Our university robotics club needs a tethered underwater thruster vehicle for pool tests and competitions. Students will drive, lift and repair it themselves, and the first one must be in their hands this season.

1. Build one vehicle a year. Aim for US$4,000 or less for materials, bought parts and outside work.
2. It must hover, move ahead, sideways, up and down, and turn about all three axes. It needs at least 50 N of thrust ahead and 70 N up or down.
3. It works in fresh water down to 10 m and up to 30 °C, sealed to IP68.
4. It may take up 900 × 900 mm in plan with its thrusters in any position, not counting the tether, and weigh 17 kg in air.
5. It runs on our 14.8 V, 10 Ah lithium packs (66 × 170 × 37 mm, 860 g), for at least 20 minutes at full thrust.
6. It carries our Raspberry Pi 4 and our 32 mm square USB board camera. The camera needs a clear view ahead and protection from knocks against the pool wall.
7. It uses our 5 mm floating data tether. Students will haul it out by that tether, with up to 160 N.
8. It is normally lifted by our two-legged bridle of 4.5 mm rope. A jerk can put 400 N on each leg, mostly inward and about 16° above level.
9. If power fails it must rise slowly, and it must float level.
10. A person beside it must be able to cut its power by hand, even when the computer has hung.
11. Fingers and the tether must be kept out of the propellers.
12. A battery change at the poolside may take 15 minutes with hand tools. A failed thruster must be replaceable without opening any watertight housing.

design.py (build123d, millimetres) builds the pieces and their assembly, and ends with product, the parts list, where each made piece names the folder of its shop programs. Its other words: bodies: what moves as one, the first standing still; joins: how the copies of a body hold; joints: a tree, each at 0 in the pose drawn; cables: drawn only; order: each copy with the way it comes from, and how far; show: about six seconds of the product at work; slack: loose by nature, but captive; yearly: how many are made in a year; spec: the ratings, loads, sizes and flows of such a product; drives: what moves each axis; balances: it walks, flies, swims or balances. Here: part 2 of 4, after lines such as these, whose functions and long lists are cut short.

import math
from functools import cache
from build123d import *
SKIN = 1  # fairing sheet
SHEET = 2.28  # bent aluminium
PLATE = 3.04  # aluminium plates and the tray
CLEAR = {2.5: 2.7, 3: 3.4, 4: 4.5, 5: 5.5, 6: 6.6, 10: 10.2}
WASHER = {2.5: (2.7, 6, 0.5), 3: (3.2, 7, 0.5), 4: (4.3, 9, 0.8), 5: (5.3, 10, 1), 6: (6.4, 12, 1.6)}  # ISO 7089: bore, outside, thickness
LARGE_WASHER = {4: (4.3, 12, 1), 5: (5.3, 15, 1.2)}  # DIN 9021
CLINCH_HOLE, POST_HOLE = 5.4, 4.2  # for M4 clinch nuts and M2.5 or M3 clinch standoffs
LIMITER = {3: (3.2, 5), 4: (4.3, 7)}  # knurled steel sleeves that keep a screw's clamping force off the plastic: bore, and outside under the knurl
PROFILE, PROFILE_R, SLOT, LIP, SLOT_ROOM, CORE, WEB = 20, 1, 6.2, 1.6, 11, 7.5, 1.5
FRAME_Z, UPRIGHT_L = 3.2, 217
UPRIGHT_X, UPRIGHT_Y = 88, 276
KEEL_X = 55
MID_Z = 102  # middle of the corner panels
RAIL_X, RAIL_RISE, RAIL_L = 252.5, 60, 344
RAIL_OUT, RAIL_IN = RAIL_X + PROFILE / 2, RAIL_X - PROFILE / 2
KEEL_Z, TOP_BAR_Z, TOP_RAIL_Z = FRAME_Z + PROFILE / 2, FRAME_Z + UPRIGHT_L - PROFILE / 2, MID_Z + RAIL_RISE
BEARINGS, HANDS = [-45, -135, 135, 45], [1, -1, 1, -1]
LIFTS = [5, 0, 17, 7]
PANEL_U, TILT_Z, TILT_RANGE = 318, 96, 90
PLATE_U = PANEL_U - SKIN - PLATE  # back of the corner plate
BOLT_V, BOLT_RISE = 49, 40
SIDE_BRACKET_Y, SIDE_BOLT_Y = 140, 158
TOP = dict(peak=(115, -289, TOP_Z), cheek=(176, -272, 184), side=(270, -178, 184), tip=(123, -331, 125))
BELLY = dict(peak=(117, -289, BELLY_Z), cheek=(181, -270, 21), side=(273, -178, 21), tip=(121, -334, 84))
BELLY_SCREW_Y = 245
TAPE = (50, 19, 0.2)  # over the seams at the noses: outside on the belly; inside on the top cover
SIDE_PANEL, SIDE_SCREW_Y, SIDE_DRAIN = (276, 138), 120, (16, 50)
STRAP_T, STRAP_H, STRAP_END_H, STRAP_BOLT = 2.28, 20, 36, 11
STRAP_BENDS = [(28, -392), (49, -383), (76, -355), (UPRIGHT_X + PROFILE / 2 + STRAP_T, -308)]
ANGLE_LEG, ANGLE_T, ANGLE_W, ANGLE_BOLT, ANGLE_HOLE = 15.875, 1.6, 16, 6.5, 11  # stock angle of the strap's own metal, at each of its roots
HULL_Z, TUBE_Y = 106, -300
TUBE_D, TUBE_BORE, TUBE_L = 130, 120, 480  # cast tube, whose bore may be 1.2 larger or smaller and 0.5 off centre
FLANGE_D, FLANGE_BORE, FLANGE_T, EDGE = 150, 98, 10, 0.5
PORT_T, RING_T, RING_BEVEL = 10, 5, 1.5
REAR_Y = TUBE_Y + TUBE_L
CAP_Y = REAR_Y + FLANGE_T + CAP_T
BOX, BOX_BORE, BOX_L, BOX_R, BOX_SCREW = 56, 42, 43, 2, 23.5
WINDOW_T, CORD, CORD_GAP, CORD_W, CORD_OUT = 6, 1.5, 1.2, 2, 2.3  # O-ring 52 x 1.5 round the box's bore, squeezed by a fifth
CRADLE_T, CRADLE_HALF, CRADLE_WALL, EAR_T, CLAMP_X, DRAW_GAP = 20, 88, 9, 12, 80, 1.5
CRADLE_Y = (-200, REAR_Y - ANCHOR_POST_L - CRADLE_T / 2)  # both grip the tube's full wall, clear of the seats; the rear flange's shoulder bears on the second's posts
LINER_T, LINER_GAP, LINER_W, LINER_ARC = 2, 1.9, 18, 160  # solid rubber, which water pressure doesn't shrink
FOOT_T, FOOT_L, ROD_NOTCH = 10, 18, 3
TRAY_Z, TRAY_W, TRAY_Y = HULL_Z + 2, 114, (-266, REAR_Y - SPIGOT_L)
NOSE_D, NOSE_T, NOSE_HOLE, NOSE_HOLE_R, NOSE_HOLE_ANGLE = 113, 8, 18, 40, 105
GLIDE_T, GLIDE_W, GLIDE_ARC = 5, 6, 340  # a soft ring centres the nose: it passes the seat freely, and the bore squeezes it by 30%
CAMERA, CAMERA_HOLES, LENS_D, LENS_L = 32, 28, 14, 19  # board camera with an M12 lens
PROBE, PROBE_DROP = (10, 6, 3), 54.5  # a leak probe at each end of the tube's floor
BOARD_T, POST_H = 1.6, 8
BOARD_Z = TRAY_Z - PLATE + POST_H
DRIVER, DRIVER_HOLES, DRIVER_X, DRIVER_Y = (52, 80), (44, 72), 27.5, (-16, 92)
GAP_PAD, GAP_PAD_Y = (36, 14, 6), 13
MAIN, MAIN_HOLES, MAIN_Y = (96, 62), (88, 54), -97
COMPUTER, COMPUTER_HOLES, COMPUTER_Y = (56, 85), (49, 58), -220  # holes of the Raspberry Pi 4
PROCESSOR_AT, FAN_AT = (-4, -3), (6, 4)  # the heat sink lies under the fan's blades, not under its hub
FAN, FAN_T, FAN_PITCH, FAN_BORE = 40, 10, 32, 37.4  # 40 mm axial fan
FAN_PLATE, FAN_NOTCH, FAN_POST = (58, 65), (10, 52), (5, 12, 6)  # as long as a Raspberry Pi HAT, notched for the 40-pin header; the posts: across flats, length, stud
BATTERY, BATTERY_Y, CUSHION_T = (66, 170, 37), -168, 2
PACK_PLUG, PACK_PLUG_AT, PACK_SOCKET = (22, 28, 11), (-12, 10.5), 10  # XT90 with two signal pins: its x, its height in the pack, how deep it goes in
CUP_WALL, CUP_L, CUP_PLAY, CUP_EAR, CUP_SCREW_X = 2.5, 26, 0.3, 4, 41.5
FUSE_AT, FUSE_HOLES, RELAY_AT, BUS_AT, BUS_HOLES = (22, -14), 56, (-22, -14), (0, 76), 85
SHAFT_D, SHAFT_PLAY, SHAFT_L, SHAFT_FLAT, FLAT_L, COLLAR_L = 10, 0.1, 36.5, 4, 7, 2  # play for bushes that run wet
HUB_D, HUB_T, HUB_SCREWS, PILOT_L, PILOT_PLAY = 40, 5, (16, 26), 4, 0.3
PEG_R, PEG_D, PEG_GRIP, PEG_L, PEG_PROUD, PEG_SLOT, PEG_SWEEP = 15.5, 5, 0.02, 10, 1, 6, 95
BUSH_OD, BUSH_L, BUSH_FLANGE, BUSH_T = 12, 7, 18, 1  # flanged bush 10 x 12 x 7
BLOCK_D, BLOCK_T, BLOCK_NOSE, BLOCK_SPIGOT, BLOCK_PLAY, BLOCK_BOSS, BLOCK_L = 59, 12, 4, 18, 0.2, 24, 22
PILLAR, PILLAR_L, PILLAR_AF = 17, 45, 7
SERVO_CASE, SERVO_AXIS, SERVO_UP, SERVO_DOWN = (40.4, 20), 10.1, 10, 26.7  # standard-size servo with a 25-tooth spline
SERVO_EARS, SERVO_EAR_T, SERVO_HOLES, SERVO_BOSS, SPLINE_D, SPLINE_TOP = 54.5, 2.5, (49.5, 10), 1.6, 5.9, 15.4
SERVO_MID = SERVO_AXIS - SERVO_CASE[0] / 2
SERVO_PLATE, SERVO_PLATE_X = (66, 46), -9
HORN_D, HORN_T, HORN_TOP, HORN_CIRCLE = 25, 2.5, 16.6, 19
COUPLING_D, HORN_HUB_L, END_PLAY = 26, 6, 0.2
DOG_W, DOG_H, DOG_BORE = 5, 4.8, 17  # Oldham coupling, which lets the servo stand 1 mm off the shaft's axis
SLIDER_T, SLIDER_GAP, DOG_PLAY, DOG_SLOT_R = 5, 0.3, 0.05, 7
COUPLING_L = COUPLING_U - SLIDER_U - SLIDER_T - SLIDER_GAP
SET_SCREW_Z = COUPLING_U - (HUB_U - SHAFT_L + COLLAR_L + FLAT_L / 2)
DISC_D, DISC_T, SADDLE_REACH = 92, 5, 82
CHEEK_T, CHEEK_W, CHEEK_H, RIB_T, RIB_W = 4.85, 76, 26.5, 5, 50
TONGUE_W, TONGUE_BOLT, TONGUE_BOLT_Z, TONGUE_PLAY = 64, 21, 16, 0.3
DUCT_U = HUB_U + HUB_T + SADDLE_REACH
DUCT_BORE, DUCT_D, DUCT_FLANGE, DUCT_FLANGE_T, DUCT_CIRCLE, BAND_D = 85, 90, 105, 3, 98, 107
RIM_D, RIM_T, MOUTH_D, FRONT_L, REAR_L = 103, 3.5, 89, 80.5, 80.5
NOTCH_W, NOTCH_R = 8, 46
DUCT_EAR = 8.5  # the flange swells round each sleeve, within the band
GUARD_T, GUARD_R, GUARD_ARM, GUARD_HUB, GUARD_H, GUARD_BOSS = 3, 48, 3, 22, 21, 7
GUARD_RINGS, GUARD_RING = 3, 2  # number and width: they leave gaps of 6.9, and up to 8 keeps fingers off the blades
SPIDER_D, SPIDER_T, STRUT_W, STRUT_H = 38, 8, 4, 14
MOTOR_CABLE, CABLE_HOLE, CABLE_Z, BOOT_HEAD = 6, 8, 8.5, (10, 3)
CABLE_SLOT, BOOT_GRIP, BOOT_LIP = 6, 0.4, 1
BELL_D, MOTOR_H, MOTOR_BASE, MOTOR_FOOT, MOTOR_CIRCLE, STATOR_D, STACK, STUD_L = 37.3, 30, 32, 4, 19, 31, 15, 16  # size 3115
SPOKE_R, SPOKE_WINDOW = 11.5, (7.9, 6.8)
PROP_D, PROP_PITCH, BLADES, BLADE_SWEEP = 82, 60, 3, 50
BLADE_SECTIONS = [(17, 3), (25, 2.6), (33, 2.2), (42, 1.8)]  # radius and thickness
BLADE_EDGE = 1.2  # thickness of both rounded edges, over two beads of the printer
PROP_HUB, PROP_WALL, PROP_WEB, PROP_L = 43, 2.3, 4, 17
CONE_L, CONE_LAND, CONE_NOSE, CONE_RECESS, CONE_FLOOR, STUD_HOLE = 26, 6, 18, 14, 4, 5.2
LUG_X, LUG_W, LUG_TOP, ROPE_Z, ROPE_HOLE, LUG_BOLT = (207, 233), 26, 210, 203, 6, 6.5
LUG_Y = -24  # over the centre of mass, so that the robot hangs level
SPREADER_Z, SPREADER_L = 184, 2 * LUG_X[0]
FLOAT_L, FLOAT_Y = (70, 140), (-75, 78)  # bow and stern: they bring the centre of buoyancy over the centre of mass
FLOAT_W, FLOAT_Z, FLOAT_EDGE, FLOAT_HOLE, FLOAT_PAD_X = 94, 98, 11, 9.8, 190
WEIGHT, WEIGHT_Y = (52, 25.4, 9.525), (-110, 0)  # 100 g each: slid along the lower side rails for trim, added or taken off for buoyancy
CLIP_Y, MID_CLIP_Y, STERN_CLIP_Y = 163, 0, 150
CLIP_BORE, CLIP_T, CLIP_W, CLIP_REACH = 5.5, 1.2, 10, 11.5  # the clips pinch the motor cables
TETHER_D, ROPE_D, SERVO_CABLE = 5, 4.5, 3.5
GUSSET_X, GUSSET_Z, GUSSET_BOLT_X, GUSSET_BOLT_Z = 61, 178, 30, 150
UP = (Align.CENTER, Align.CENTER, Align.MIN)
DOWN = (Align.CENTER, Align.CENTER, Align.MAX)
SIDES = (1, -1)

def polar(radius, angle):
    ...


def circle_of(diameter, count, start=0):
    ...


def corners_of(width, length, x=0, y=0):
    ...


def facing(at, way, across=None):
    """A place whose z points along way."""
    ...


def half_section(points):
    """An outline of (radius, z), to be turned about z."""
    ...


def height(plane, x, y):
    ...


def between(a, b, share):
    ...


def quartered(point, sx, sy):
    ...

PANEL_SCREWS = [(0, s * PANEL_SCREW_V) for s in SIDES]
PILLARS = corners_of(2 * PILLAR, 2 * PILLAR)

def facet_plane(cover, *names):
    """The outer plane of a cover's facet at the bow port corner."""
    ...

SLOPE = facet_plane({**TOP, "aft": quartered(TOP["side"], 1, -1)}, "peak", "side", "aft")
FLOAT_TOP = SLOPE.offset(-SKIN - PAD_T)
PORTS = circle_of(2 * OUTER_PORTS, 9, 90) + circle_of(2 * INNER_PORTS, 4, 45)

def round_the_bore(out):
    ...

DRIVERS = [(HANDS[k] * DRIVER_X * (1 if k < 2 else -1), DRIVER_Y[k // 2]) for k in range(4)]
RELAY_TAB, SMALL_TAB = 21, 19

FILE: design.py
def make_battery_cup():
    """Stands on its end wall; the tray lies at y = 0 and closes it."""
    width, depth = BATTERY[0] + 2 * CUP_PLAY, BATTERY[2] + CUSHION_T
    with BuildPart() as cup:
        with BuildSketch():
            Rectangle(width + 2 * CUP_WALL, depth + CUP_WALL, align=(Align.CENTER, Align.MIN))
            Rectangle(2 * CUP_SCREW_X + 10, CUP_EAR, align=(Align.CENTER, Align.MIN))
        extrude(amount=CUP_L)
        with BuildSketch(Plane.XY.offset(CUP_WALL)):
            Rectangle(width, depth, align=(Align.CENTER, Align.MIN))
        extrude(amount=CUP_L, mode=Mode.SUBTRACT)
        with Locations((0, 0, 0)):
            Box(width - 12, 2 * depth - 16, 2 * CUP_WALL, mode=Mode.SUBTRACT)  # way out for the leads
        with Locations(*[facing((s * CUP_SCREW_X, 0, CUP_L / 2), (0, 1, 0)) for s in SIDES]):
            Cylinder(CLEAR[3] / 2, CUP_EAR, align=UP, mode=Mode.SUBTRACT)
    return cup.part


def bare_board(size, holes):
    with BuildPart() as board:
        with BuildSketch():
            Rectangle(*size)
            with Locations(*corners_of(*holes)):
                Circle(1.6, mode=Mode.SUBTRACT)
        extrude(amount=BOARD_T)
    return board.part


def make_motor_controller():
    return bare_board(DRIVER, DRIVER_HOLES)


def make_main_board():
    return bare_board(MAIN, MAIN_HOLES)


# ---------------------------------------------------------------- tilt drive

HUB_HOLES = corners_of(*HUB_SCREWS)
HORN_HOLES = circle_of(HORN_CIRCLE, 4, 45)
EAR_HOLES = corners_of(*SERVO_HOLES, SERVO_MID)


def block_outline():
    """The flange bears on the corner plate at z = 0."""
    back, spigot, bore = BLOCK_NOSE - BLOCK_L, (BLOCK_SPIGOT - BLOCK_PLAY) / 2, BUSH_OD / 2
    front = [(bore, BLOCK_NOSE - EDGE), (bore + EDGE, BLOCK_NOSE), (spigot - EDGE, BLOCK_NOSE), (spigot, BLOCK_NOSE - EDGE), (spigot, 0), (BLOCK_D / 2, 0)]
    return front + [(BLOCK_D / 2, -BLOCK_T), (BLOCK_BOSS / 2, -BLOCK_T), (BLOCK_BOSS / 2, back), (bore + EDGE, back), (bore, back + EDGE)]


def make_bearing_block():
    with BuildPart() as block:
        revolve(half_section(block_outline()), Axis.Z)
        with Locations(*PILLARS):
            Cylinder(LIMITER[4][1] / 2, BLOCK_T, align=DOWN, mode=Mode.SUBTRACT)
    return block.part


def make_servo_plate():
    with BuildPart() as plate:
        with BuildSketch():
            with Locations((SERVO_PLATE_X, 0)):
                RectangleRounded(*SERVO_PLATE, 6)
            with Locations((SERVO_MID, 0)):
                Rectangle(SERVO_CASE[0] + 0.5, SERVO_CASE[1] + 0.5, mode=Mode.SUBTRACT)
            with Locations(*PILLARS):
                Circle(CLEAR[4] / 2, mode=Mode.SUBTRACT)
            with Locations(*EAR_HOLES):
                Circle(1.5, mode=Mode.SUBTRACT)
        extrude(amount=PLATE)
    return plate.part


def make_pivot_shaft():
    """The flange bears on the outer bush at z = 0. The set screw stands in a sunk flat, so that the shaft can neither turn nor draw out; a peg limits the tilt."""
    radius = (SHAFT_D - SHAFT_PLAY) / 2
    with BuildPart() as shaft:
        with Locations((0, 0, -SHAFT_L)):
            Cylinder(radius, SHAFT_L + HUB_T + PILOT_L, align=UP)
        chamfer(shaft.edges().filter_by(GeomType.CIRCLE), EDGE)
        Cylinder(HUB_D / 2, HUB_T, align=UP)
        with Locations((SHAFT_FLAT, 0, COLLAR_L - SHAFT_L)):
            Box(SHAFT_D, SHAFT_D, FLAT_L, align=(Align.MIN, Align.CENTER, Align.MIN), mode=Mode.SUBTRACT)
        with Locations(*HUB_HOLES):
            Cylinder(2, HUB_T, align=UP, mode=Mode.SUBTRACT)
        with Locations((-PEG_R, 0)):
            Cylinder((PEG_D - PEG_GRIP) / 2, HUB_T, align=UP, mode=Mode.SUBTRACT)
    return shaft.part


def dog_hub(length):
    """A bored hub with two dogs on its upper face, along x."""
    bore, rim, top = SHAFT_D / 2, COUPLING_D / 2, length + DOG_H
    with BuildPart() as hub:
        revolve(half_section([(bore, EDGE), (bore + EDGE, 0), (rim - EDGE, 0), (rim, EDGE), (rim, top), (DOG_BORE / 2, top), (DOG_BORE / 2, length), (bore, length)]), Axis.Z)
        with Locations(*[(0, s * (DOG_W + rim) / 2, length) for s in SIDES]):
            Box(COUPLING_D, rim, DOG_H, align=UP, mode=Mode.SUBTRACT)
    return hub.part


def make_horn_hub():
    with BuildPart() as hub:
        add(dog_hub(HORN_HUB_L))
        with Locations(*HORN_HOLES):
            Cylinder(1.5, HORN_HUB_L, align=UP, mode=Mode.SUBTRACT)
    return hub.part


def make_slider():
    """Two of its slots take the horn hub's dogs, the other two the coupling's."""
    with BuildPart() as slider:
        with BuildSketch():
            Circle(COUPLING_D / 2)
            with PolarLocations(COUPLING_D / 2, 4):
                SlotCenterToCenter(COUPLING_D - 2 * DOG_SLOT_R, DOG_W + DOG_PLAY, mode=Mode.SUBTRACT)
        extrude(amount=SLIDER_T)
    return slider.part


def make_coupling():
    with BuildPart() as coupling:
        add(dog_hub(COUPLING_L))
        with Locations(facing((0, 0, SET_SCREW_Z), (1, 0, 0))):
            Cylinder(2.5, COUPLING_D / 2, align=UP, mode=Mode.SUBTRACT)
    return coupling.part


# ---------------------------------------------------------------- thruster

FRONT_SCREWS, DUCT_BOLTS = circle_of(DUCT_CIRCLE, 2, 90), circle_of(DUCT_CIRCLE, 2)
GUARD_SCREWS = circle_of(2 * GUARD_R, 3)
MOTOR_SCREWS = circle_of(MOTOR_CIRCLE, 4)
CLEVIS = PLATE + TONGUE_PLAY + 2 * CHEEK_T


def make_saddle():
    """A disc on the pivot shaft's flange, with two ribbed cheeks whose sleeves grip the duct plate's tongue."""
    with BuildPart() as saddle:
        Cylinder(DISC_D / 2, DISC_T, align=UP)
        chamfer(saddle.edges().group_by(Axis.Z)[-1], 1)
        Box(CHEEK_W, CLEVIS, CHEEK_H, align=UP)
        for s in SIDES:
            with BuildSketch(Plane.YZ.offset(s * (CHEEK_W - RIB_T) / 2)):
                Polygon((-RIB_W / 2, 0), (RIB_W / 2, 0), (RIB_W / 2, DISC_T), (CLEVIS / 2, CHEEK_H), (-CLEVIS / 2, CHEEK_H), (-RIB_W / 2, DISC_T), align=None)
            extrude(amount=RIB_T / 2, both=True)
        with Locations((0, 0, DISC_T)):
            Box(TONGUE_W + 0.4, PLATE + TONGUE_PLAY, CHEEK_H, align=UP, mode=Mode.SUBTRACT)
        with Locations(Pos(0, 0, CHEEK_H) * Rot(45, 0, 0)):  # lead-in for the tongue
            Box(TONGUE_W + 0.4, PLATE, PLATE, mode=Mode.SUBTRACT)
        pilot = (SHAFT_D + PILOT_PLAY) / 2
        Cylinder(pilot, PILOT_L + 0.4, align=UP, mode=Mode.SUBTRACT)
        Cone(pilot + EDGE, pilot, EDGE, align=UP, mode=Mode.SUBTRACT)
        with PolarLocations(PEG_R, 2):  # the stop peg clocks the saddle, either way round
            Cylinder((PEG_D + PILOT_PLAY) / 2, PEG_PROUD + 0.4, align=UP, mode=Mode.SUBTRACT)
        with Locations(*HUB_HOLES):
            Cylinder(LIMITER[4][1] / 2, DISC_T, align=UP, mode=Mode.SUBTRACT)
        with Locations(*[facing((s * TONGUE_BOLT, 0, TONGUE_BOLT_Z), (0, 1, 0)) for s in SIDES]):
            Cylinder(LIMITER[4][1] / 2, CLEVIS, mode=Mode.SUBTRACT)
    return saddle.part


def make_duct_plate():
    """The bright band between the duct's halves; x points away from the robot."""
    with BuildPart() as plate:
        with BuildSketch() as outline:
            Circle(BAND_D / 2)
            Rectangle(SADDLE_REACH - DISC_T - 0.5, TONGUE_W, align=(Align.MAX, Align.CENTER))
            fillet([v for v in outline.vertices() if v.X < 0], 2)
            Circle(DUCT_BORE / 2, mode=Mode.SUBTRACT)
            with Locations(*FRONT_SCREWS):
                Circle(1.5, mode=Mode.SUBTRACT)
            with Locations(*DUCT_BOLTS):
                Circle(CLEAR[3] / 2, mode=Mode.SUBTRACT)
            with Locations(*[(TONGUE_BOLT_Z - SADDLE_REACH, s * TONGUE_BOLT) for s in SIDES]):
                Circle(CLEAR[4] / 2, mode=Mode.SUBTRACT)
        extrude(amount=PLATE)
    return plate.part


def duct_half(length, notch_angle, sleeves):
    """Stands on its flange, and flares to a rim at the mouth. Two notches in the rim let a driver through."""
    bore, wall, rim = DUCT_BORE / 2, DUCT_D / 2, RIM_D / 2
    flare = rim - wall
    with BuildPart() as duct:
        with BuildSketch(Plane.XZ):
            with BuildLine():
                Polyline((bore, length - 12), (bore, 0), (DUCT_FLANGE / 2, 0), (DUCT_FLANGE / 2, DUCT_FLANGE_T), (wall, DUCT_FLANGE_T), (wall, length - RIM_T - flare), (rim, length - RIM_T), (rim, length), (MOUTH_D / 2, length))
                TangentArc((bore, length - 12), (MOUTH_D / 2, length), tangent=(0, 1))
            make_face()
        revolve(axis=Axis.Z)
        with Locations(*sleeves):
            Cylinder(DUCT_EAR / 2, DUCT_FLANGE_T, align=UP)
            Cylinder(LIMITER[3][1] / 2, DUCT_FLANGE_T, align=UP, mode=Mode.SUBTRACT)
        with Locations((0, 0, length)):
            with PolarLocations(NOTCH_R, 2, notch_angle):
                Box(flare, NOTCH_W, RIM_T + flare, align=(Align.MIN, Align.CENTER, Align.MAX), mode=Mode.SUBTRACT)
    return duct.part


def make_front_duct():
    """Four struts carry the hub to which the motor is screwed."""
    with BuildPart() as duct:
        add(duct_half(FRONT_L, 90, FRONT_SCREWS + DUCT_BOLTS))
        Cylinder(SPIDER_D / 2, SPIDER_T, align=UP)
        chamfer(duct.edges().filter_by(GeomType.CIRCLE).filter_by(lambda e: e.radius == SPIDER_D / 2).sort_by(Axis.Z)[-1], 3)
        for angle in range(0, 360, 90):
            with BuildSketch(Plane.XZ.rotated((0, 0, angle))):
                Polygon((SPIDER_D / 2 - 4, 0), (DUCT_BORE / 2 + 1, 0), (DUCT_BORE / 2 + 1, STRUT_H), (SPIDER_D / 2 - 4, SPIDER_T), align=None)
            extrude(amount=STRUT_W / 2, both=True)
        with Locations(*MOTOR_SCREWS):
            Cylinder(LIMITER[3][1] / 2, SPIDER_T, align=UP, mode=Mode.SUBTRACT)
        Cylinder(4, SPIDER_T, align=UP, mode=Mode.SUBTRACT)
        with Locations(*[(x, y, FRONT_L) for x, y in GUARD_SCREWS]):
            Cylinder(GUARD_BOSS / 2, 10, align=DOWN)
            with Locations((0, 0, -10)):
                Cone(0.4, GUARD_BOSS / 2, 5, align=DOWN)
            Cylinder(1.15, 8.5, align=DOWN, mode=Mode.SUBTRACT)
    return duct.part


def make_rear_duct():
    """The cable comes in at +y. A slot leads to its hole from the flange's face, so that the duct comes off with the cable whole."""
    with BuildPart() as duct:
        add(duct_half(REAR_L, 0, DUCT_BOLTS))
        with Locations(*FRONT_SCREWS):
            Cylinder(CLEAR[3] / 2, DUCT_FLANGE_T, align=UP, mode=Mode.SUBTRACT)
        with BuildSketch(Plane.XZ):
            Rectangle(CABLE_SLOT, CABLE_Z, align=(Align.CENTER, Align.MIN))
            with Locations((0, CABLE_Z)):
                Circle(CABLE_HOLE / 2)
        extrude(amount=-DUCT_FLANGE, mode=Mode.SUBTRACT)
        with Locations(*[(x, y, REAR_L) for x, y in circle_of(2 * GUARD_R, 3, -90)]):  # clear of the rim's notches
            Cylinder(GUARD_BOSS / 2, 10, align=DOWN)
            with Locations((0, 0, -10)):
                Cone(0.4, GUARD_BOSS / 2, 5, align=DOWN)
            Cylinder(1.15, 8.5, align=DOWN, mode=Mode.SUBTRACT)
    return duct.part


def make_mouth_guard():
    """Six arms carry rings between the hub and the rim."""
    hub, pitch = GUARD_HUB / 2, ((MOUTH_D - GUARD_HUB) / 2 + GUARD_RING) / (GUARD_RINGS + 1)
    with BuildPart() as guard:
        with BuildSketch():
            Circle(RIM_D / 2)
            Circle(MOUTH_D / 2, mode=Mode.SUBTRACT)
            for k in range(GUARD_RINGS, 0, -1):
                Circle(hub + k * pitch)
                Circle(hub + k * pitch - GUARD_RING, mode=Mode.SUBTRACT)
            with Locations(*GUARD_SCREWS):
                Circle(CLEAR[3] / 2, mode=Mode.SUBTRACT)
        extrude(amount=GUARD_T)
        with BuildSketch(Plane.XZ):
            with BuildLine():
                Polyline((0, GUARD_H), (0, 0), (GUARD_HUB / 2, 0), (GUARD_HUB / 2, GUARD_H - GUARD_HUB / 2))
                TangentArc((GUARD_HUB / 2, GUARD_H - GUARD_HUB / 2), (0, GUARD_H), tangent=(0, 1))
            make_face()
        revolve(axis=Axis.Z)
        for angle in range(30, 360, 60):
            with BuildSketch(Plane.XZ.rotated((0, 0, angle))):
                Polygon((3, 0), (GUARD_R, 0), (GUARD_R, GUARD_T), (3, GUARD_H - 2), align=None)
            extrude(amount=GUARD_ARM / 2, both=True)
    return guard.part


def blade_section(chord, thick):
    """Two arched faces between rounded edges, which are alike, since the blade pushes both ways."""
    x, y = (chord - BLADE_EDGE) / 2, BLADE_EDGE / 2
    with BuildSketch() as section:
        with BuildLine():
            for s in SIDES:
                face = ThreePointArc((s * x, s * y), (0, s * thick / 2), (-s * x, s * y))
                TangentArc(face @ 1, (-s * x, -s * y), tangent=face % 1)
        make_face()
    return section.sketch


def make_right_propeller():
    """Its web lies on z = 0 and its cup goes over the motor's bell, in whose windows three lugs take the torque."""
    with BuildPart() as blade:
        for radius, thick in BLADE_SECTIONS:
            angle = math.atan2(PROP_PITCH, math.tau * radius)
            chord = 2 * radius * math.tan(math.radians(BLADE_SWEEP / 2)) / math.cos(angle)
            with BuildSketch(Plane.YZ.offset(radius)):
                with Locations((0, PROP_L / 2)):
                    add(blade_section(chord, thick), rotation=math.degrees(angle))
        loft()
        Cylinder(PROP_D / 2, PROP_L, align=UP, mode=Mode.INTERSECT)
    with BuildPart() as prop:
        Cylinder(PROP_HUB / 2, PROP_L, align=UP)
        with PolarLocations(0, BLADES):
            add(blade.part)
        with Locations((0, 0, PROP_WEB)):
            Cylinder(PROP_HUB / 2 - PROP_WALL, PROP_L, align=UP, mode=Mode.SUBTRACT)
            with PolarLocations(SPOKE_R, 3, 30):
                Box(4, SPOKE_WINDOW[1] - 0.4, 2.4, align=UP)
        Cylinder(STUD_HOLE / 2, PROP_WEB, align=UP, mode=Mode.SUBTRACT)
    return prop.part


def make_left_propeller():
    with BuildPart() as prop:
        mirror(make_right_propeller(), about=Plane.YZ)
    return prop.part


def cone_arc():
    """The tail cone's flank: from a short land as wide as the hub, tangent to it, to the edge of the blunt end. Both ends and the radius."""
    fall = (PROP_HUB - CONE_NOSE) / 2
    return (PROP_HUB / 2, CONE_LAND), (CONE_NOSE / 2, CONE_L), ((CONE_L - CONE_LAND) ** 2 + fall**2) / (2 * fall)


def make_tail_cone():
    rim, end, _ = cone_arc()
    with BuildPart() as cone:
        with BuildSketch(Plane.XZ):
            with BuildLine():
                Polyline(end, (0, CONE_L), (0, 0), (rim[0], 0), rim)
                TangentArc(rim, end, tangent=(0, 1))
            make_face()
        revolve(axis=Axis.Z)
        with Locations((0, 0, CONE_L)):
            CounterBoreHole(STUD_HOLE / 2, CONE_RECESS / 2, CONE_L - CONE_FLOOR)
    return cone.part

# ---------------------------------------------------------------- bought fasteners

KEY = {2.5: 2, 3: 2.5, 4: 3, 5: 4}
CAP_HEAD = {2.5: 4.5, 3: 5.5, 4: 7, 5: 8.5}  # ISO 4762
BUTTON_HEAD = {3: (5.7, 1.65, 2), 4: (7.6, 2.2, 2.5), 5: (9.5, 2.75, 3)}  # ISO 7380: diameter, height, key
NUT = {3: (5.5, 2.4, 4), 4: (7, 3.2, 5), 5: (8, 4.7, 6.2), 6: (10, 5.2, 7), 10: (16, 5, 5)}  # across flats, height of the hexagon, height in all
T_NUT = dict(length=12, width=10, thick=3.9, bevel=2.2, neck=5.8, neck_h=1.3, ball=3, ball_x=5, ball_out=0.75, shift=1.5)


def shank(d, length):
    return [(0, -length), (0.38 * d, -length), (d / 2, 0.12 * d - length), (d / 2, 0)]


def hexagon(flats, z=0):
    with BuildSketch(Plane.XY.offset(z)) as outline:
        RegularPolygon(flats / 2, 6, major_radius=False)
    return outline.sketch


@cache
def make_cap_screw(d, length):
    head = CAP_HEAD[d] / 2
    with BuildPart() as screw:
        revolve(half_section([*shank(d, length), (head, 0), (head, 0.9 * d), (head - 0.1 * d, d), (0, d)]), Axis.Z)
        extrude(hexagon(KEY[d], d), -0.55 * d, mode=Mode.SUBTRACT)
    return screw.part


@cache
def make_button_screw(d, length):
    head, high, key = BUTTON_HEAD[d]
    with BuildPart() as screw:
        with BuildSketch(Plane.XZ):
            with BuildLine():
                Polyline((0.62 * key, high), (0, high), *shank(d, length), (head / 2, 0), (head / 2, 0.15 * high))
                RadiusArc((0.62 * key, high), (head / 2, 0.15 * high), 0.6 * head)
            make_face()
        revolve(axis=Axis.Z)
        extrude(hexagon(key, high), -0.6 * high, mode=Mode.SUBTRACT)
    return screw.part


@cache
def make_tapping_screw(d, length):
    high = 0.83 * d
    with BuildPart() as screw:
        revolve(half_section([(0, -length), (0.1 * d, -length), (d / 2, 0.8 * d - length), (d / 2, 0), (0.95 * d, 0), (0.95 * d, 0.55 * high), (0.62 * d, high), (0, high)]), Axis.Z)
        with Locations((0, 0, high)):
            for angle in (0, 90):
                Box(d, 0.22 * d, high, rotation=(0, 0, angle), mode=Mode.SUBTRACT)
    return screw.part


@cache
def make_set_screw(d, length):
    with BuildPart() as screw:
        revolve(half_section([*shank(d, length), (0, 0)]), Axis.Z)
        extrude(hexagon(d / 2), -0.7 * d, mode=Mode.SUBTRACT)
    return screw.part


@cache
def make_rod(d, length):
    with BuildPart() as rod:
        revolve(half_section([*shank(d, length), (0, 0)]), Axis.Z)
    return rod.part


@cache
def make_sleeve(bore, outside, length, z=0):
    """Washers, sleeves, inserts and clinch standoffs."""
    with BuildPart() as sleeve:
        with BuildSketch(Plane.XY.offset(z)):
            Circle(outside / 2)
            Circle(bore / 2, mode=Mode.SUBTRACT)
        extrude(amount=length)
    return sleeve.part


@cache
def make_nut(d):
    flats, body, high = NUT[d]
    with BuildPart() as nut:
        extrude(hexagon(flats), body)
        revolve(half_section([(0, 0), (flats / 2, 0), (0.6 * flats, 0.07 * flats), (0.6 * flats, body - 0.07 * flats), (flats / 2, body), (0, body)]), Axis.Z, mode=Mode.INTERSECT)
        if high > body:
            Cylinder(0.46 * flats, high, align=UP)
        Cylinder(d / 2, high, align=UP, mode=Mode.SUBTRACT)
    return nut.part


@cache
def make_clinch_nut():
    with BuildPart() as nut:
        revolve(half_section([(2, -0.9), (CLINCH_HOLE / 2, -0.9), (CLINCH_HOLE / 2, 0), (3.95, 0), (3.95, 2), (2, 2)]), Axis.Z)
    return nut.part


@cache
def make_slot_nut():
    """Its shoulders bear under the lips at z = 0, and the groove runs along x. A sprung ball on the groove's floor keeps it where it is pushed."""
    length, width, thick, bevel, neck, neck_h, ball, ball_x, ball_out, shift = T_NUT.values()
    half = [(width / 2 - bevel, -thick), (width / 2, bevel - thick), (width / 2, 0), (neck / 2, 0), (neck / 2, neck_h)]
    with BuildPart() as nut:
        with BuildSketch(Plane.YZ.offset(shift)):
            Polygon(*half, *[(-y, z) for y, z in half[::-1]], align=None)
        extrude(amount=length / 2, both=True)
        with Locations((ball_x, 0, ball / 2 - thick - ball_out)):
            Sphere(ball / 2)
        Cylinder(2, 3 * thick, mode=Mode.SUBTRACT)
    return nut.part


@cache
def make_pillar():
    with BuildPart() as pillar:
        extrude(hexagon(PILLAR_AF), PILLAR_L)
        with Locations((0, 0, 0), (0, 0, PILLAR_L - 10)):
            Cylinder(2, 10, align=UP, mode=Mode.SUBTRACT)
    return pillar.part


@cache
def make_peg():
    with BuildPart() as peg:
        Cylinder(PEG_D / 2, PEG_L, align=UP)
        chamfer(peg.edges().filter_by(GeomType.CIRCLE), EDGE)
    return peg.part


@cache
def make_bush():
    bore, seat = SHAFT_D / 2, BUSH_OD / 2
    with BuildPart() as bush:
        revolve(half_section([(bore, BUSH_T - BUSH_L), (seat - 0.46, BUSH_T - BUSH_L), (seat, BUSH_T - BUSH_L + 0.8), (seat, 0), (BUSH_FLANGE / 2, 0), (BUSH_FLANGE / 2, BUSH_T), (bore + 0.3, BUSH_T), (bore, BUSH_T - 0.3)]), Axis.Z)
    return bush.part


@cache
def make_o_ring(bore, cord):
    with BuildPart() as ring:
        Torus((bore + cord) / 2, cord / 2)
    return ring.part


def make_window_seal():
    """As it lies in the camera box's groove."""
    with BuildPart() as ring:
        with BuildSketch(Plane.XZ):
            with Locations((BOX_BORE / 2 + CORD_OUT, 0)):
                Circle(CORD / 2)
        sweep(path=round_the_bore(CORD_OUT).wire())
    return ring.part


@cache
def make_block(width, length, high):
    """Pads, the leak probes, the compass, and the battery's cushion and plug."""
    with BuildPart() as block:
        with BuildSketch():
            RectangleRounded(width, length, min(width, length) / 20)
        extrude(amount=high)
    return block.part


@cache
def make_liner():
    seat = TUBE_D / 2 + LINER_GAP
    with BuildPart() as liner:
        with BuildSketch(Plane.XZ.rotated((0, 0, 90 - LINER_ARC / 2))):
            with Locations((seat - LINER_T / 2, 0)):
                Rectangle(LINER_T, LINER_W)
        revolve(axis=Axis.Z, revolution_arc=LINER_ARC)
    return liner.part


def make_nose_ring():
    """Its gap lies at -y, so that leaked water can run along the tube's floor."""
    with BuildPart() as ring:
        with BuildSketch(Plane.XZ.rotated((0, 0, 90 - GLIDE_ARC / 2))):
            with Locations((NOSE_D / 2, 0)):
                Rectangle(GLIDE_T, GLIDE_W, align=Align.MIN)
        revolve(axis=Axis.Z, revolution_arc=GLIDE_ARC)
    return ring.part


def make_fan_post():
    flats, length, stud = FAN_POST
    with BuildPart() as post:
        extrude(hexagon(flats), length)
        Cylinder(1.25, stud, align=DOWN)
        with Locations((0, 0, length)):
            Cylinder(1.25, stud - 1, align=DOWN, mode=Mode.SUBTRACT)
    return post.part


def make_cable_boot():
    """Its head lies on z = 0 and its lip inside the duct's wall. The hole squeezes it onto the cable."""
    bore, stem, head, wall = (MOTOR_CABLE - BOOT_GRIP) / 2, (CABLE_HOLE + BOOT_GRIP) / 2, BOOT_HEAD[0] / 2, (DUCT_D - DUCT_BORE) / 2 + 0.3
    with BuildPart() as boot:
        revolve(half_section([(bore, -wall - BOOT_LIP), (stem, -wall - BOOT_LIP), (head, -wall), (stem, -wall), (stem, 0), (head, 0), (head, 1), (stem, BOOT_HEAD[1]), (bore, BOOT_HEAD[1])]), Axis.Z)
    return boot.part


def seam(cover):
    """Where a nose meets its cheek at the bow port corner: the middle, the way along it, the way out, and half the angle between the two."""
    nose = facet_plane({**cover, "across": quartered(cover["tip"], -1, 1)}, "peak", "tip", "across").z_dir
    cheek = facet_plane(cover, "peak", "cheek", "tip").z_dir
    return between(cover["peak"], cover["tip"], 0.45), tuple(Vector(cover["tip"]) - Vector(cover["peak"])), tuple(nose + cheek), nose.get_angle(cheek) / 2


def make_seam_tape(cover, lift):
    """Laid along x over the seam; lift: how far its underside lies outside the cover's outer face."""
    length, width, thick = TAPE
    slope = seam(cover)[3]
    arm, drop = polar(width / 2, slope)
    low, high = (h / math.cos(math.radians(slope)) for h in (lift, lift + thick))
    with BuildPart() as tape:
        with BuildSketch(Plane.YZ):
            Polygon((0, low), (arm, low - drop), (arm, high - drop), (0, high), (-arm, high - drop), (-arm, low - drop), align=None)
        extrude(amount=length / 2, both=True)
    return tape.part


@cache
def make_cable_clip(d):
    """Drawn closed. The cable runs along y above x = 0."""
    with BuildPart() as clip:
        with BuildSketch(Plane.XZ):
            Rectangle(CLIP_REACH + CLIP_W / 2, 2 * CLIP_T, align=(Align.MIN, Align.MIN))
            with Locations((0, d / 2 + CLIP_T)):
                Circle(d / 2 + CLIP_T)
                Circle(d / 2, mode=Mode.SUBTRACT)
        extrude(amount=CLIP_W / 2, both=True)
        with Locations((CLIP_REACH, 0)):
            Cylinder(2.2, 2 * CLIP_T, align=UP, mode=Mode.SUBTRACT)
    return clip.part


# ---------------------------------------------------------------- bought units

PORT_HEAD, PORT_HEAD_H, PORT_THREAD, PORT_SEAL = 16, 14, 18, (11, 1.5)  # M10 bulkhead fittings
SOCKET_THREAD, SOCKET_BORE, RELIEF_BORE = 12, 8, 6
PLUG_D, PLUG_SLEEVE, PLUG_TAIL, PLUG_L = 14.5, 14, 10, 26
STOP_THREAD, STOP_BODY, STOP_COLLAR, STOP_HEAD, STOP_NUT = 22, 32, (29, 8), (32, 10, 26), (27, 4)
FUSE, SMALL_FUSE, RELAY, BUS, UNIT_FOOT = (22, 44, 22), (12, 24, 16), (28, 28, 26), (76, 32, 24), 3
ISOLATOR_KNOB = (15, 35)  # it stands out beyond the plugs
EYE_RING, EYE_WIRE, EYE_COLLAR, EYE_STUD = 36, 8, (20, 2.7), 13  # M6 eye bolt
SHACKLE_D, SHACKLE_JAW, SHACKLE_LEG, SHACKLE_EYE = 5, 11, 15, (10, 5.5)
SHACKLE_R, SHACKLE_HALF = (SHACKLE_JAW + SHACKLE_EYE[1]) / 2, SHACKLE_JAW / 2 + SHACKLE_EYE[1]
GRIP_D, GRIP_L, GRIP_REACH, THIMBLE_BORE, THIMBLE_T = 8, 100, 45, 10, 3
FAN_HUB, FAN_HOLE, FAN_STRUT, FAN_BLADES, FAN_GAP = 21, 3.5, (3.8, 2), 7, 0.5
SERVO_LEAD = (SERVO_AXIS + 2, 0, 4 - SERVO_DOWN)
MOTOR_LEAD = 22
PACK_PLUG_PLACE = Pos(PACK_PLUG_AT[0], (BATTERY[1] + PACK_PLUG[1]) / 2 - PACK_SOCKET, PACK_PLUG_AT[1])
COMPUTER_T, COMPUTER_SHIFT = 1.4, 10
ETHERNET, USB, GPIO, FLAT_CABLE_SOCKET = (-18, 54.5, 8), (19, 54.5, 5), (-24.5, 0, 9.9), (16.5, 14)


@cache
def make_bulkhead_fitting(knob=0, knob_l=10, neck=PORT_HEAD - 1):
    """The M10 body of a sensor, a socket, a switch or a valve."""
    with BuildPart() as fitting:
        extrude(hexagon(PORT_HEAD), PORT_HEAD_H / 2)
        Cylinder(neck / 2, PORT_HEAD_H, align=UP)
        Cylinder(5, PORT_THREAD, align=DOWN)
        with BuildSketch():
            Circle(PORT_SEAL[0] / 2 + 1.3 * PORT_SEAL[1])
            Circle(PORT_SEAL[0] / 2 - 0.1, mode=Mode.SUBTRACT)
        extrude(amount=0.8 * PORT_SEAL[1], mode=Mode.SUBTRACT)
        if knob:
            with BuildSketch(Plane.XY.offset(PORT_HEAD_H)):
                RegularPolygon(knob / 2, 10)
            extrude(amount=knob_l)
    return fitting.part


@cache
def make_penetrator():
    """A bulkhead socket, sealed whether its plug is in or not. The plug's sleeve screws onto its neck."""
    with BuildPart() as socket:
        add(make_bulkhead_fitting(neck=SOCKET_THREAD))
        with Locations((0, 0, PORT_HEAD_H)):
            Cylinder(SOCKET_BORE / 2, PORT_HEAD_H / 2, align=DOWN, mode=Mode.SUBTRACT)
    return socket.part


@cache
def make_wet_plug():
    """Its sleeve ends at z = 0, and its cable leaves at the top."""
    nose, neck, rim, tail, deep = SOCKET_BORE / 2 - 0.05, SOCKET_THREAD / 2, PLUG_D / 2, PLUG_TAIL / 2, PORT_HEAD_H / 2 - 1
    with BuildPart() as plug:
        revolve(half_section([(0, 0), (nose, 0), (nose, deep), (neck, deep), (neck, 0), (rim, 0), (rim, PLUG_SLEEVE), (tail + 1, PLUG_SLEEVE), (tail, PLUG_L), (0, PLUG_L)]), Axis.Z)
    return plug.part


def make_relief_valve():
    """Its sprung poppet, between the bore and the outlets in the cap, is shut. With the cap off it is the port for the vacuum test."""
    with BuildPart() as valve:
        add(make_bulkhead_fitting(knob=PORT_HEAD - 1))
        with Locations((0, 0, PORT_HEAD_H / 2)):
            Cylinder(RELIEF_BORE / 2, PORT_THREAD + PORT_HEAD_H, align=DOWN, mode=Mode.SUBTRACT)
        with Locations(*[facing((0, 0, PORT_HEAD_H + 4), way) for way in ((1, 0, 0), (0, 1, 0))]):
            Cylinder(2, PORT_HEAD, mode=Mode.SUBTRACT)
    return valve.part


def make_stop_switch():
    """Its collar lies on z = 0."""
    (collar, collar_h), (head, head_h, top) = STOP_COLLAR, STOP_HEAD
    with BuildPart() as switch:
        with Locations((0, 0, top)):
            Cylinder(head / 2, head_h, align=DOWN)
        fillet(switch.edges().group_by(Axis.Z)[-1], head_h / 2)
        Cylinder(head / 4, top, align=UP)
        Cylinder(collar / 2, collar_h, align=UP)
        Cylinder(STOP_THREAD / 2, STOP_BODY / 2, align=DOWN)
        Cylinder(STOP_THREAD / 2 - 1, STOP_BODY, align=DOWN)
    return switch.part


def make_stop_nut():
    with BuildPart() as nut:
        extrude(hexagon(STOP_NUT[0]), STOP_NUT[1])
        Cylinder(STOP_THREAD / 2, STOP_NUT[1], align=UP, mode=Mode.SUBTRACT)
    return nut.part


def make_tether_eye():
    """Its collar lies on z = 0, its ring in the plane of x and z."""
    collar, collar_h = EYE_COLLAR
    with BuildPart() as eye:
        revolve(half_section([*shank(6, EYE_STUD), (collar / 2, 0), (collar / 2, collar_h), (0, 2.5 * collar_h)]), Axis.Z)
        with Locations((0, 0, EYE_RING / 2)):
            Torus((EYE_RING - EYE_WIRE) / 2, EYE_WIRE / 2, rotation=(90, 0, 0))
    return eye.part


def make_shackle():
    """About its pin's axis z, with the bow toward -x."""
    with BuildPart() as shackle:
        with BuildLine(Plane.XZ):
            for s in SIDES:
                Line((0, s * SHACKLE_R), (-SHACKLE_LEG, s * SHACKLE_R))
            CenterArc((-SHACKLE_LEG, 0), SHACKLE_R, 90, 180)
        with BuildSketch(Plane.YZ):
            with Locations((0, SHACKLE_R)):
                Circle(SHACKLE_D / 2)
        sweep()
        with Locations(*[(0, 0, s * SHACKLE_R) for s in SIDES]):
            Cylinder(SHACKLE_EYE[0] / 2, SHACKLE_EYE[1])
        Cylinder(SHACKLE_D / 2, 2 * SHACKLE_HALF, mode=Mode.SUBTRACT)
    return shackle.part


def make_shackle_pin():
    head = SHACKLE_EYE[0] - 2
    with BuildPart() as pin:
        revolve(half_section([*shank(SHACKLE_D, 2 * SHACKLE_HALF), (head / 2, 0), (head / 2, 2), (0, 2)]), Axis.Z)
        Box(head - 1, SHACKLE_D / 2, head, align=UP)
    return pin.part


def make_tether_grip():
    """Its thimble hangs on the shackle's pin at the origin. The braid runs along x, and closes on the tether as it is pulled."""
    inner = THIMBLE_BORE / 2
    centre = inner - SHACKLE_D / 2
    with BuildPart() as grip:
        with BuildSketch():
            for radius, end, mode in ((inner + THIMBLE_T, GRIP_D / 2 + 1, Mode.ADD), (inner, TETHER_D / 2 + 0.5, Mode.SUBTRACT)):
                with Locations((centre, 0)):
                    Circle(radius, mode=mode)
                Polygon((centre, radius), (centre, -radius), (GRIP_REACH + GRIP_D, -end), (GRIP_REACH + GRIP_D, end), align=None, mode=mode)
        extrude(amount=THIMBLE_T / 2, both=True)
        with BuildSketch(Plane.YZ.offset(GRIP_REACH)):
            Circle(GRIP_D / 2)
            Circle(TETHER_D / 2, mode=Mode.SUBTRACT)
        extrude(amount=GRIP_L)
    return grip.part


def make_fan_frame():
    """It blows toward -z."""
    with BuildPart() as frame:
        with BuildSketch():
            RectangleRounded(FAN, FAN, 3)
            Circle(FAN_BORE / 2, mode=Mode.SUBTRACT)
            with GridLocations(FAN_PITCH, FAN_PITCH, 2, 2):
                Circle(FAN_HOLE / 2, mode=Mode.SUBTRACT)
        extrude(amount=FAN_T)
        with BuildSketch():
            Circle(FAN_HUB / 2)
            with PolarLocations(FAN_BORE / 4, 3, 90):
                Rectangle(FAN / 2, FAN_STRUT[0])
        extrude(amount=FAN_STRUT[1])
    return frame.part


def make_fan_rotor():
    high, tip = FAN_T - FAN_STRUT[1] - 2 * FAN_GAP, FAN_BORE / 2 - FAN_GAP
    with BuildPart() as rotor:
        with Locations((0, 0, (FAN_T + FAN_STRUT[1]) / 2)):
            Cylinder(FAN_HUB / 2, high)
            with PolarLocations((FAN_HUB + FAN_BORE) / 4, FAN_BLADES):
                Box(FAN_HUB / 2, high + 1, 0.8, rotation=(40, 0, 0))
            Cylinder(tip, high, mode=Mode.INTERSECT)
    return rotor.part


def make_battery():
    with BuildPart() as battery:
        add(make_block(*BATTERY))
        with Locations(PACK_PLUG_PLACE):
            add(make_block(*PACK_PLUG), mode=Mode.SUBTRACT)
    return battery.part


@cache
def make_servo_case():
    """The ears' underside lies on z = 0, the output's axis is z."""
    with BuildPart() as case:
        with BuildSketch(Plane.XY.offset(-SERVO_DOWN)):
            with Locations((SERVO_MID, 0)):
                RectangleRounded(*SERVO_CASE, 1)
        extrude(amount=SERVO_DOWN + SERVO_UP)
        with BuildSketch():
            with Locations((SERVO_MID, 0)):
                RectangleRounded(SERVO_EARS, SERVO_CASE[1], 1.6)
            with Locations(*EAR_HOLES):
                Circle(2.2, mode=Mode.SUBTRACT)
        extrude(amount=SERVO_EAR_T)
        with BuildSketch(Plane.XY.offset(SERVO_UP)):
            Circle(6.5)
            with Locations((-8, 0)):
                Circle(5)
        extrude(amount=SERVO_BOSS)
        with Locations(facing(SERVO_LEAD, (1, 0, 0))):
            Cylinder(SERVO_CABLE / 2 + 0.75, SERVO_LEAD[0] - SERVO_AXIS, align=DOWN)
        with Locations((0, 0, SERVO_UP + SERVO_BOSS)):
            Cylinder(SPLINE_D / 2 + 0.05, 6, align=DOWN, mode=Mode.SUBTRACT)
    return case.part


@cache
def make_servo_output():
    with BuildPart() as output:
        with Locations((0, 0, SPLINE_TOP)):
            Cylinder(SPLINE_D / 2, SPLINE_TOP - SERVO_UP - SERVO_BOSS + 5.9, align=DOWN)
            with PolarLocations(SPLINE_D / 2, 25):
                Box(0.6, 0.3, 3.3, align=DOWN, mode=Mode.SUBTRACT)
            Cylinder(1.5, 6, align=DOWN, mode=Mode.SUBTRACT)
    return output.part


@cache
def make_servo_horn():
    with BuildPart() as horn:
        with Locations((0, 0, HORN_TOP)):
            Cylinder(HORN_D / 2, HORN_T, align=DOWN)
            Cylinder(4.5, 4.5, align=DOWN)
            Cylinder(1.6, HORN_T, align=DOWN, mode=Mode.SUBTRACT)
            with Locations(*HORN_HOLES):
                Cylinder(1.6, HORN_T, align=DOWN, mode=Mode.SUBTRACT)
        with BuildSketch(Plane.XY.offset(SPLINE_TOP)):
            Circle(SPLINE_D / 2 + 0.02)
            with PolarLocations(SPLINE_D / 2 + 0.05, 25):
                Rectangle(0.6, 0.24, mode=Mode.SUBTRACT)
        extrude(amount=-3.3, mode=Mode.SUBTRACT)
    return horn.part


@cache
def make_motor_base():
    """The mounting face lies on z = 0; the potted lead leaves at +x."""
    with BuildPart() as base:
        with BuildSketch():
            Circle(MOTOR_BASE / 2)
            with PolarLocations(MOTOR_BASE / 2, 4, 45):
                Circle(0.17 * MOTOR_BASE, mode=Mode.SUBTRACT)
            Rectangle(MOTOR_LEAD, 8, align=(Align.MIN, Align.CENTER))
            with Locations(*MOTOR_SCREWS):
                Circle(1.5, mode=Mode.SUBTRACT)
        extrude(amount=MOTOR_FOOT)
        Cylinder(0.2 * STATOR_D, MOTOR_H - 3, align=UP)
        Cylinder(0.1 * STATOR_D + 0.03, MOTOR_H, align=UP, mode=Mode.SUBTRACT)
    return base.part


@cache
def make_motor_stator():
    with BuildPart() as stator:
        with Locations((0, 0, (MOTOR_FOOT + MOTOR_H - 2.6) / 2)):
            Cylinder(STATOR_D / 2, STACK)
            Cylinder(STATOR_D / 2 - 1, MOTOR_H - 3.4 - MOTOR_FOOT)
            Cylinder(0.2 * STATOR_D, MOTOR_H, mode=Mode.SUBTRACT)
            with PolarLocations(0.42 * STATOR_D, 12):
                Box(0.3 * STATOR_D, 0.04 * STATOR_D, MOTOR_H, mode=Mode.SUBTRACT)
    return stator.part


@cache
def make_motor_bell():
    rim, magnets, shaft, top = BELL_D / 2, STATOR_D / 2 + 0.25, 0.1 * STATOR_D, MOTOR_H - 1
    with BuildPart() as bell:
        revolve(half_section([(0, 0.5), (shaft, 0.5), (shaft, top - 1.5), (magnets, top - 1.5), (magnets, MOTOR_FOOT + 0.5), (rim, MOTOR_FOOT + 0.5), (rim, top - 0.6), (rim - 0.6, top), (7, top), (7, MOTOR_H), (2.5, MOTOR_H), (2.5, MOTOR_H + STUD_L - 0.5), (2, MOTOR_H + STUD_L), (0, MOTOR_H + STUD_L)]), Axis.Z)
        with BuildSketch(Plane.XY.offset(top)):
            with PolarLocations(SPOKE_R, 6, 30):
                RectangleRounded(*SPOKE_WINDOW, 1.2)
        extrude(amount=-1.5, mode=Mode.SUBTRACT)
    return bell.part


def make_camera():
    with BuildPart() as camera:
        with BuildSketch():
            Rectangle(CAMERA, CAMERA)
            with GridLocations(CAMERA_HOLES, CAMERA_HOLES, 2, 2):
                Circle(1.2, mode=Mode.SUBTRACT)
        extrude(amount=BOARD_T)
        Box(LENS_D + 3, LENS_D + 3, 7, align=UP)
        Cylinder(LENS_D / 2, BOARD_T + LENS_L, align=UP)
        with Locations((0, 0, BOARD_T + LENS_L)):
            Cone(2, LENS_D / 2 - 1.5, 1.5, align=DOWN, mode=Mode.SUBTRACT)
        Box(10, 5, 4, align=DOWN)
    return camera.part


def make_computer():
    """About the middle of its four holes; the sockets face +y."""
    with BuildPart() as computer:
        with BuildSketch():
            with Locations((0, COMPUTER_SHIFT)):
                RectangleRounded(*COMPUTER, 3)
            with GridLocations(*COMPUTER_HOLES, 2, 2):
                Circle(CLEAR[2.5] / 2, mode=Mode.SUBTRACT)
        extrude(amount=COMPUTER_T)
        parts = [((ETHERNET[0], ETHERNET[1] - 10.5), (16, 21, 13.5)), *[((x, USB[1] - 8.5), (14, 17, 16)) for x in (1, USB[0])], (GPIO[:2], (5, 51, 8.5)), (FLAT_CABLE_SOCKET, (22, 3, 5.5)), (PROCESSOR_AT, (15, 15, 9))]
        for (x, y), size in parts:
            with Locations((x, y, COMPUTER_T)):
                Box(*size, align=UP)
    return computer.part


def footed_unit(size, holes):
    """A housing on a foot plate with screw holes."""
    with BuildPart() as unit:
        with BuildSketch():
            RectangleRounded(*size[:2], 2)
        extrude(amount=size[2])
        with BuildSketch():
            for x, y in holes:
                SlotCenterPoint((x / 2, y / 2), (x, y), 11)
            with Locations(*holes):
                Circle(CLEAR[3] / 2, mode=Mode.SUBTRACT)
        extrude(amount=UNIT_FOOT)
    return unit.part


def make_fuse_holder():
    return footed_unit(FUSE, [(0, s * FUSE_HOLES / 2) for s in SIDES])


def make_small_fuse_holder():
    return footed_unit(SMALL_FUSE, [(0, SMALL_TAB)])


def make_relay():
    return footed_unit(RELAY, [(0, RELAY_TAB)])


def make_bus_block():
    return footed_unit(BUS, [(s * BUS_HOLES / 2, 0) for s in SIDES])


# ---------------------------------------------------------------- places

X, Y, Z = Vector(1, 0, 0), Vector(0, 1, 0), Vector(0, 0, 1)
FLIP = Rot(180, 0, 0)
QUARTERS = [(1, -1), (-1, -1), (-1, 1), (1, 1)]
OUTWARD = [Vector(*polar(1, bearing)) for bearing in BEARINGS]
TILTS = [hand * lift for hand, lift in zip(HANDS, LIFTS)]
HALF, RAIL_TOP, TRAY_UNDER = PROFILE / 2, TOP_RAIL_Z + PROFILE / 2, TRAY_Z - PLATE
RAILS_Z = [MID_Z + s * RAIL_RISE for s in SIDES]


def spread(frames, points=((0, 0),), z=0, turn=Location()):
    """The same points in each frame."""
    return [frame * Pos(x, y, z) * turn for frame in frames for x, y in points]


def raised(frames, z, turn=Location()):
    return spread(frames, z=z, turn=turn)


KEEL_JOINTS = [facing((sx * KEEL_X, sy * (UPRIGHT_Y + HALF), KEEL_Z), Y * sy) for sx, sy in QUARTERS]
FRAME_JOINTS = [facing((sx * (UPRIGHT_X + HALF), sy * UPRIGHT_Y, z), X * sx) for z in (KEEL_Z, TOP_BAR_Z) for sx, sy in QUARTERS]
SPREADER_JOINTS = [facing((s * LUG_X[1], LUG_Y, SPREADER_Z), X * s) for s in SIDES]
BRACKETS = [Rot(0, 0, bearing) * Pos(PLATE_U, 0, MID_Z) * Rot(90 - 90 * hand, 0, 0) for bearing, hand in zip(BEARINGS, HANDS)]
AXLES = [facing((0, 0, TILT_Z), out, Z) for out in OUTWARD]
PIVOTS = [axle * Rot(0, 0, tilt) for axle, tilt in zip(AXLES, TILTS)]
THRUSTERS = [pivot * Pos(0, 0, DUCT_U) * Rot(0, 0, 90 - 90 * hand) for pivot, hand in zip(PIVOTS, HANDS)]
SADDLES = raised(THRUSTERS, -SADDLE_REACH)
BOLT_SEATS, NUT_SEATS = ([saddle * facing((s * TONGUE_BOLT, side * CLEVIS / 2, TONGUE_BOLT_Z), Y * side) for saddle in SADDLES for s in SIDES] for side in SIDES)
CHEEK_SEATS = [seat for pair in zip(BOLT_SEATS, NUT_SEATS) for seat in pair]
FRONT_DUCTS = [t * facing((0, PLATE / 2, 0), Y, Z) for t in THRUSTERS]
REAR_DUCTS = [t * facing((0, -PLATE / 2, 0), -Y, Z) for t in THRUSTERS]
MOTORS = [duct * Pos(0, 0, -PLATE) * Rot(0, 0, -90 * hand) for duct, hand in zip(REAR_DUCTS, HANDS)]
PROPELLERS = raised(MOTORS, MOTOR_H + PROP_WEB, FLIP)
GUARDS = [guard for pair in zip(raised(FRONT_DUCTS, FRONT_L), raised(MOTORS, PLATE + REAR_L, Rot(0, 0, 180))) for guard in pair]
BOW, STERN = facing((0, TUBE_Y, HULL_Z), -Y, X), facing((0, REAR_Y, HULL_Z), Y, -X)
CRADLES = [facing((0, y, HULL_Z), Y, X) for y in CRADLE_Y]
CLAMPS = [facing((0, y, HULL_Z), Y, -X) for y in CRADLE_Y]
TRAY_NOSE = facing((0, TRAY_Y[0], HULL_Z), -Y, X)
DECK = Pos(0, 0, TRAY_UNDER)
FAN_DECK = Pos(0, COMPUTER_Y, BOARD_Z + COMPUTER_T + FAN_POST[1])
PACK = Pos(0, BATTERY_Y, TRAY_UNDER - CUSHION_T - BATTERY[2])
HOT_SPOTS = [*[(x, y + GAP_PAD_Y) for x, y in DRIVERS], (PROCESSOR_AT[0], COMPUTER_Y + PROCESSOR_AT[1])]
BOX_TOP = FLANGE_T + PORT_T + BOX_L
MOTOR_PORTS, SERVO_PORTS = [8, 1, 2, 7], [9, 10, 11, 12]
TETHER_PORT, DEPTH_PORT, ISOLATOR_PORT, VENT_PORT, STOP_PORT = 0, 3, 4, 5, 6
FITTINGS = [facing((x, CAP_Y, HULL_Z + z), Y, -X) for x, z in PORTS]
WET_PLUGS = raised(FITTINGS, PORT_HEAD_H / 2 + 1)
PROBES = [facing((0, y, HULL_Z - PROBE_DROP), Y * s, X) for y, s in zip(TRAY_Y, SIDES)]
STOP, TETHER_PLATE = (facing((s * GUSSET_X, UPRIGHT_Y + HALF, GUSSET_Z), Y, -X) for s in SIDES)
TETHER_EYE = facing(TETHER_PLATE.position + Y * PLATE, Y, Z)
SHACKLE = facing(TETHER_EYE.position + Y * (EYE_RING - EYE_WIRE - SHACKLE_D / 2 + SHACKLE_R + SHACKLE_LEG), -X, Y)
CLIPS = [facing((s * RAIL_X, y, RAIL_TOP), Z, Y) for y in (-CLIP_Y, MID_CLIP_Y) for s in SIDES]
CLIPS += [facing((s * (RAIL_X + CLIP_REACH), STERN_CLIP_Y, RAIL_TOP), Z, X * -s) for s in SIDES]


def pad_places(flaps, start, width, size):
    """Pads on these flaps at all four corners; start: how far along the fold, width: how far from it."""
    places = []
    for sx, sy in QUARTERS:
        for origin, _, along, across, out in flaps:
            at = Vector(origin) + along * (start + size[0] / 2) + across * (width + size[1] / 2)
            places.append(facing(*[quartered(tuple(v), sx, -sy) for v in (at, out, along)]))
    return places


def tape_places(cover):
    at, along, out, _ = seam(cover)
    return [facing(*[quartered(v, sx, -sy) for v in (at, out, along)]) for sx, sy in QUARTERS]


# Each screw that goes into a slot nut: the place on the profile's face, x along the groove
GROOVES = {
    "Nose bracket": [facing((sx * UPRIGHT_X, sy * (UPRIGHT_Y - HALF), MID_Z + s * BOLT_RISE), Y * -sy, Z) for sx, sy in QUARTERS for s in SIDES],
    "Side bracket": [facing((sx * RAIL_OUT, sy * SIDE_BOLT_Y, z), X * sx, Y) for sx in SIDES for sy in SIDES for z in RAILS_Z],
    "Side panel": [facing((sx * RAIL_OUT, sy * SIDE_SCREW_Y, z), X * sx, Y) for sx in SIDES for sy in SIDES for z in RAILS_Z],
    "Belly": [facing((sx * KEEL_X, k * BELLY_SCREW_Y, FRAME_Z), -Z, Y) for sx in SIDES for k in (-1, 0, 1)],
    "Cradle": [facing((sx * KEEL_X, y + (CRADLE_T + FOOT_L) / 2, FRAME_Z + PROFILE), Z, Y) for y in CRADLE_Y for sx in SIDES],
    "Strap": [facing((sx * (UPRIGHT_X + HALF), -UPRIGHT_Y, HULL_Z + s * STRAP_BOLT), X * sx, Z) for sx in SIDES for s in SIDES],
    "Lug": [facing((sx * RAIL_IN, LUG_Y + s * LUG_BOLT, TOP_RAIL_Z), X * -sx, Y) for sx in SIDES for s in SIDES],
    "Float": [facing((sx * RAIL_IN, y + s * (length / 2 - FLOAT_EDGE), TOP_RAIL_Z), X * -sx, Y) for sx in SIDES for y, length in zip(FLOAT_Y, FLOAT_L) for s in SIDES],
    "Weight": [facing((sx * RAIL_IN, y, RAILS_Z[1]), X * -sx, Y) for sx in SIDES for y in WEIGHT_Y],
    "Clip": [facing(place.position, Z, Y) for place in spread(CLIPS, [(CLIP_REACH, 0)])],
    "Gusset top": [facing((s * GUSSET_BOLT_X, UPRIGHT_Y + HALF, TOP_BAR_Z), Y, X) for s in SIDES],
    "Gusset side": [facing((s * UPRIGHT_X, UPRIGHT_Y + HALF, GUSSET_BOLT_Z), Y, Z) for s in SIDES],
}
SLOT_NUTS = [(use, place) for use, places in GROOVES.items() for place in places]

PLACES = {
    "Upright": [Pos(sx * UPRIGHT_X, sy * UPRIGHT_Y, FRAME_Z + UPRIGHT_L / 2) for sx, sy in QUARTERS],
    "Top bar": [facing((0, -s * UPRIGHT_Y, TOP_BAR_Z), X, Y) for s in SIDES],
    "Bottom bar": [facing((0, -s * UPRIGHT_Y, KEEL_Z), X, Y) for s in SIDES],
    "Keel rail": [facing((s * KEEL_X, 0, KEEL_Z), Y, X) for s in SIDES],
    "Side rail": [facing((s * RAIL_X, 0, z), Y, X) for s in SIDES for z in RAILS_Z],
    "Keel washer": KEEL_JOINTS,
    "Keel screw": raised(KEEL_JOINTS, LARGE_WASHER[5][2]),
    "Frame washer": FRAME_JOINTS,
    "Frame screw": raised(FRAME_JOINTS, LARGE_WASHER[5][2]),
    "Slot nut": raised([place for _, place in SLOT_NUTS], -LIP),
    "Nose bracket": BRACKETS,
    "Side bracket": BRACKETS,

    "Clinch nut": [b * facing((-SHEET, v, s * BOLT_RISE), -X) for b in BRACKETS for v in (-BOLT_V, BOLT_V) for s in SIDES],
    "Nose bracket screw": raised(GROOVES["Nose bracket"], SHEET),
    "Side bracket screw": raised(GROOVES["Side bracket"], SHEET),
    "Guard strap": [Pos(0, 0, HULL_Z)],
    "Strap angle": [facing((s * STRAP_BENDS[-1][0], -UPRIGHT_Y, HULL_Z + STRAP_BOLT - ANGLE_BOLT), Y * -s, X * s) for s in SIDES],
    "Strap screw": raised(GROOVES["Strap"][0::2], STRAP_T + ANGLE_T) + raised(GROOVES["Strap"][1::2], STRAP_T),
    "Lug": [facing((s * RAIL_IN, LUG_Y, TOP_RAIL_Z), Y * -s, X * s) for s in SIDES],
    "Lug washer": raised(GROOVES["Lug"], FOOT_T),
    "Lug screw": raised(GROOVES["Lug"], FOOT_T + WASHER[4][2]),
    "Spreader bar": [facing((0, LUG_Y, SPREADER_Z), X, Y)],
    "Spreader washer": SPREADER_JOINTS,
    "Spreader screw": raised(SPREADER_JOINTS, WASHER[5][2]),
    "Bow float": [facing((s * RAIL_IN, FLOAT_Y[0], TOP_RAIL_Z), Y * -s, X * s) for s in SIDES],
    "Stern float": [facing((s * RAIL_IN, FLOAT_Y[1], TOP_RAIL_Z), Y * -s, X * s) for s in SIDES],
    "Float sleeve": GROOVES["Float"],
    "Float washer": raised(GROOVES["Float"], FLOAT_W),
    "Float screw": raised(GROOVES["Float"], FLOAT_W + LARGE_WASHER[4][2]),
    "Float pad": [facing((s * FLOAT_PAD_X, y, height(FLOAT_TOP, FLOAT_PAD_X, y)), quartered(tuple(SLOPE.z_dir), s, 1), Y) for s in SIDES for y in FLOAT_Y],
    "Trim weight": GROOVES["Weight"],
    "Weight washer": raised(GROOVES["Weight"], WEIGHT[2]),
    "Weight screw": raised(GROOVES["Weight"], WEIGHT[2] + WASHER[4][2]),
    "Motor cable clip": CLIPS,
    "Clip screw": raised(GROOVES["Clip"], 2 * CLIP_T),
    "Tether plate": [TETHER_PLATE],
    "Tether eye": [TETHER_EYE],
    "Eye washer": raised([TETHER_PLATE], 0, FLIP),
    "Eye nut": raised([TETHER_PLATE], -WASHER[6][2], FLIP),
    "Shackle": [SHACKLE],
    "Shackle pin": raised([SHACKLE], SHACKLE_HALF),
    "Tether grip": [SHACKLE],
    "Stop plate": [STOP],
    "Gusset screw": raised(GROOVES["Gusset top"] + GROOVES["Gusset side"], PLATE),
    "Stop switch": raised([STOP], PLATE),
    "Stop nut": raised([STOP], 0, FLIP),
    "Top cover": [Location()],
    "Belly cover": [Location()],
    "Top tape": tape_places(TOP),
    "Belly tape": tape_places(BELLY),
    "Belly screw": raised(GROOVES["Belly"], SKIN),
    "Open corner panel": [Location(), Rot(0, 0, 180)],
    "Slit corner panel": [Location(), Rot(0, 0, 180)],
    "Panel screw": spread(AXLES, PANEL_SCREWS, PANEL_U),
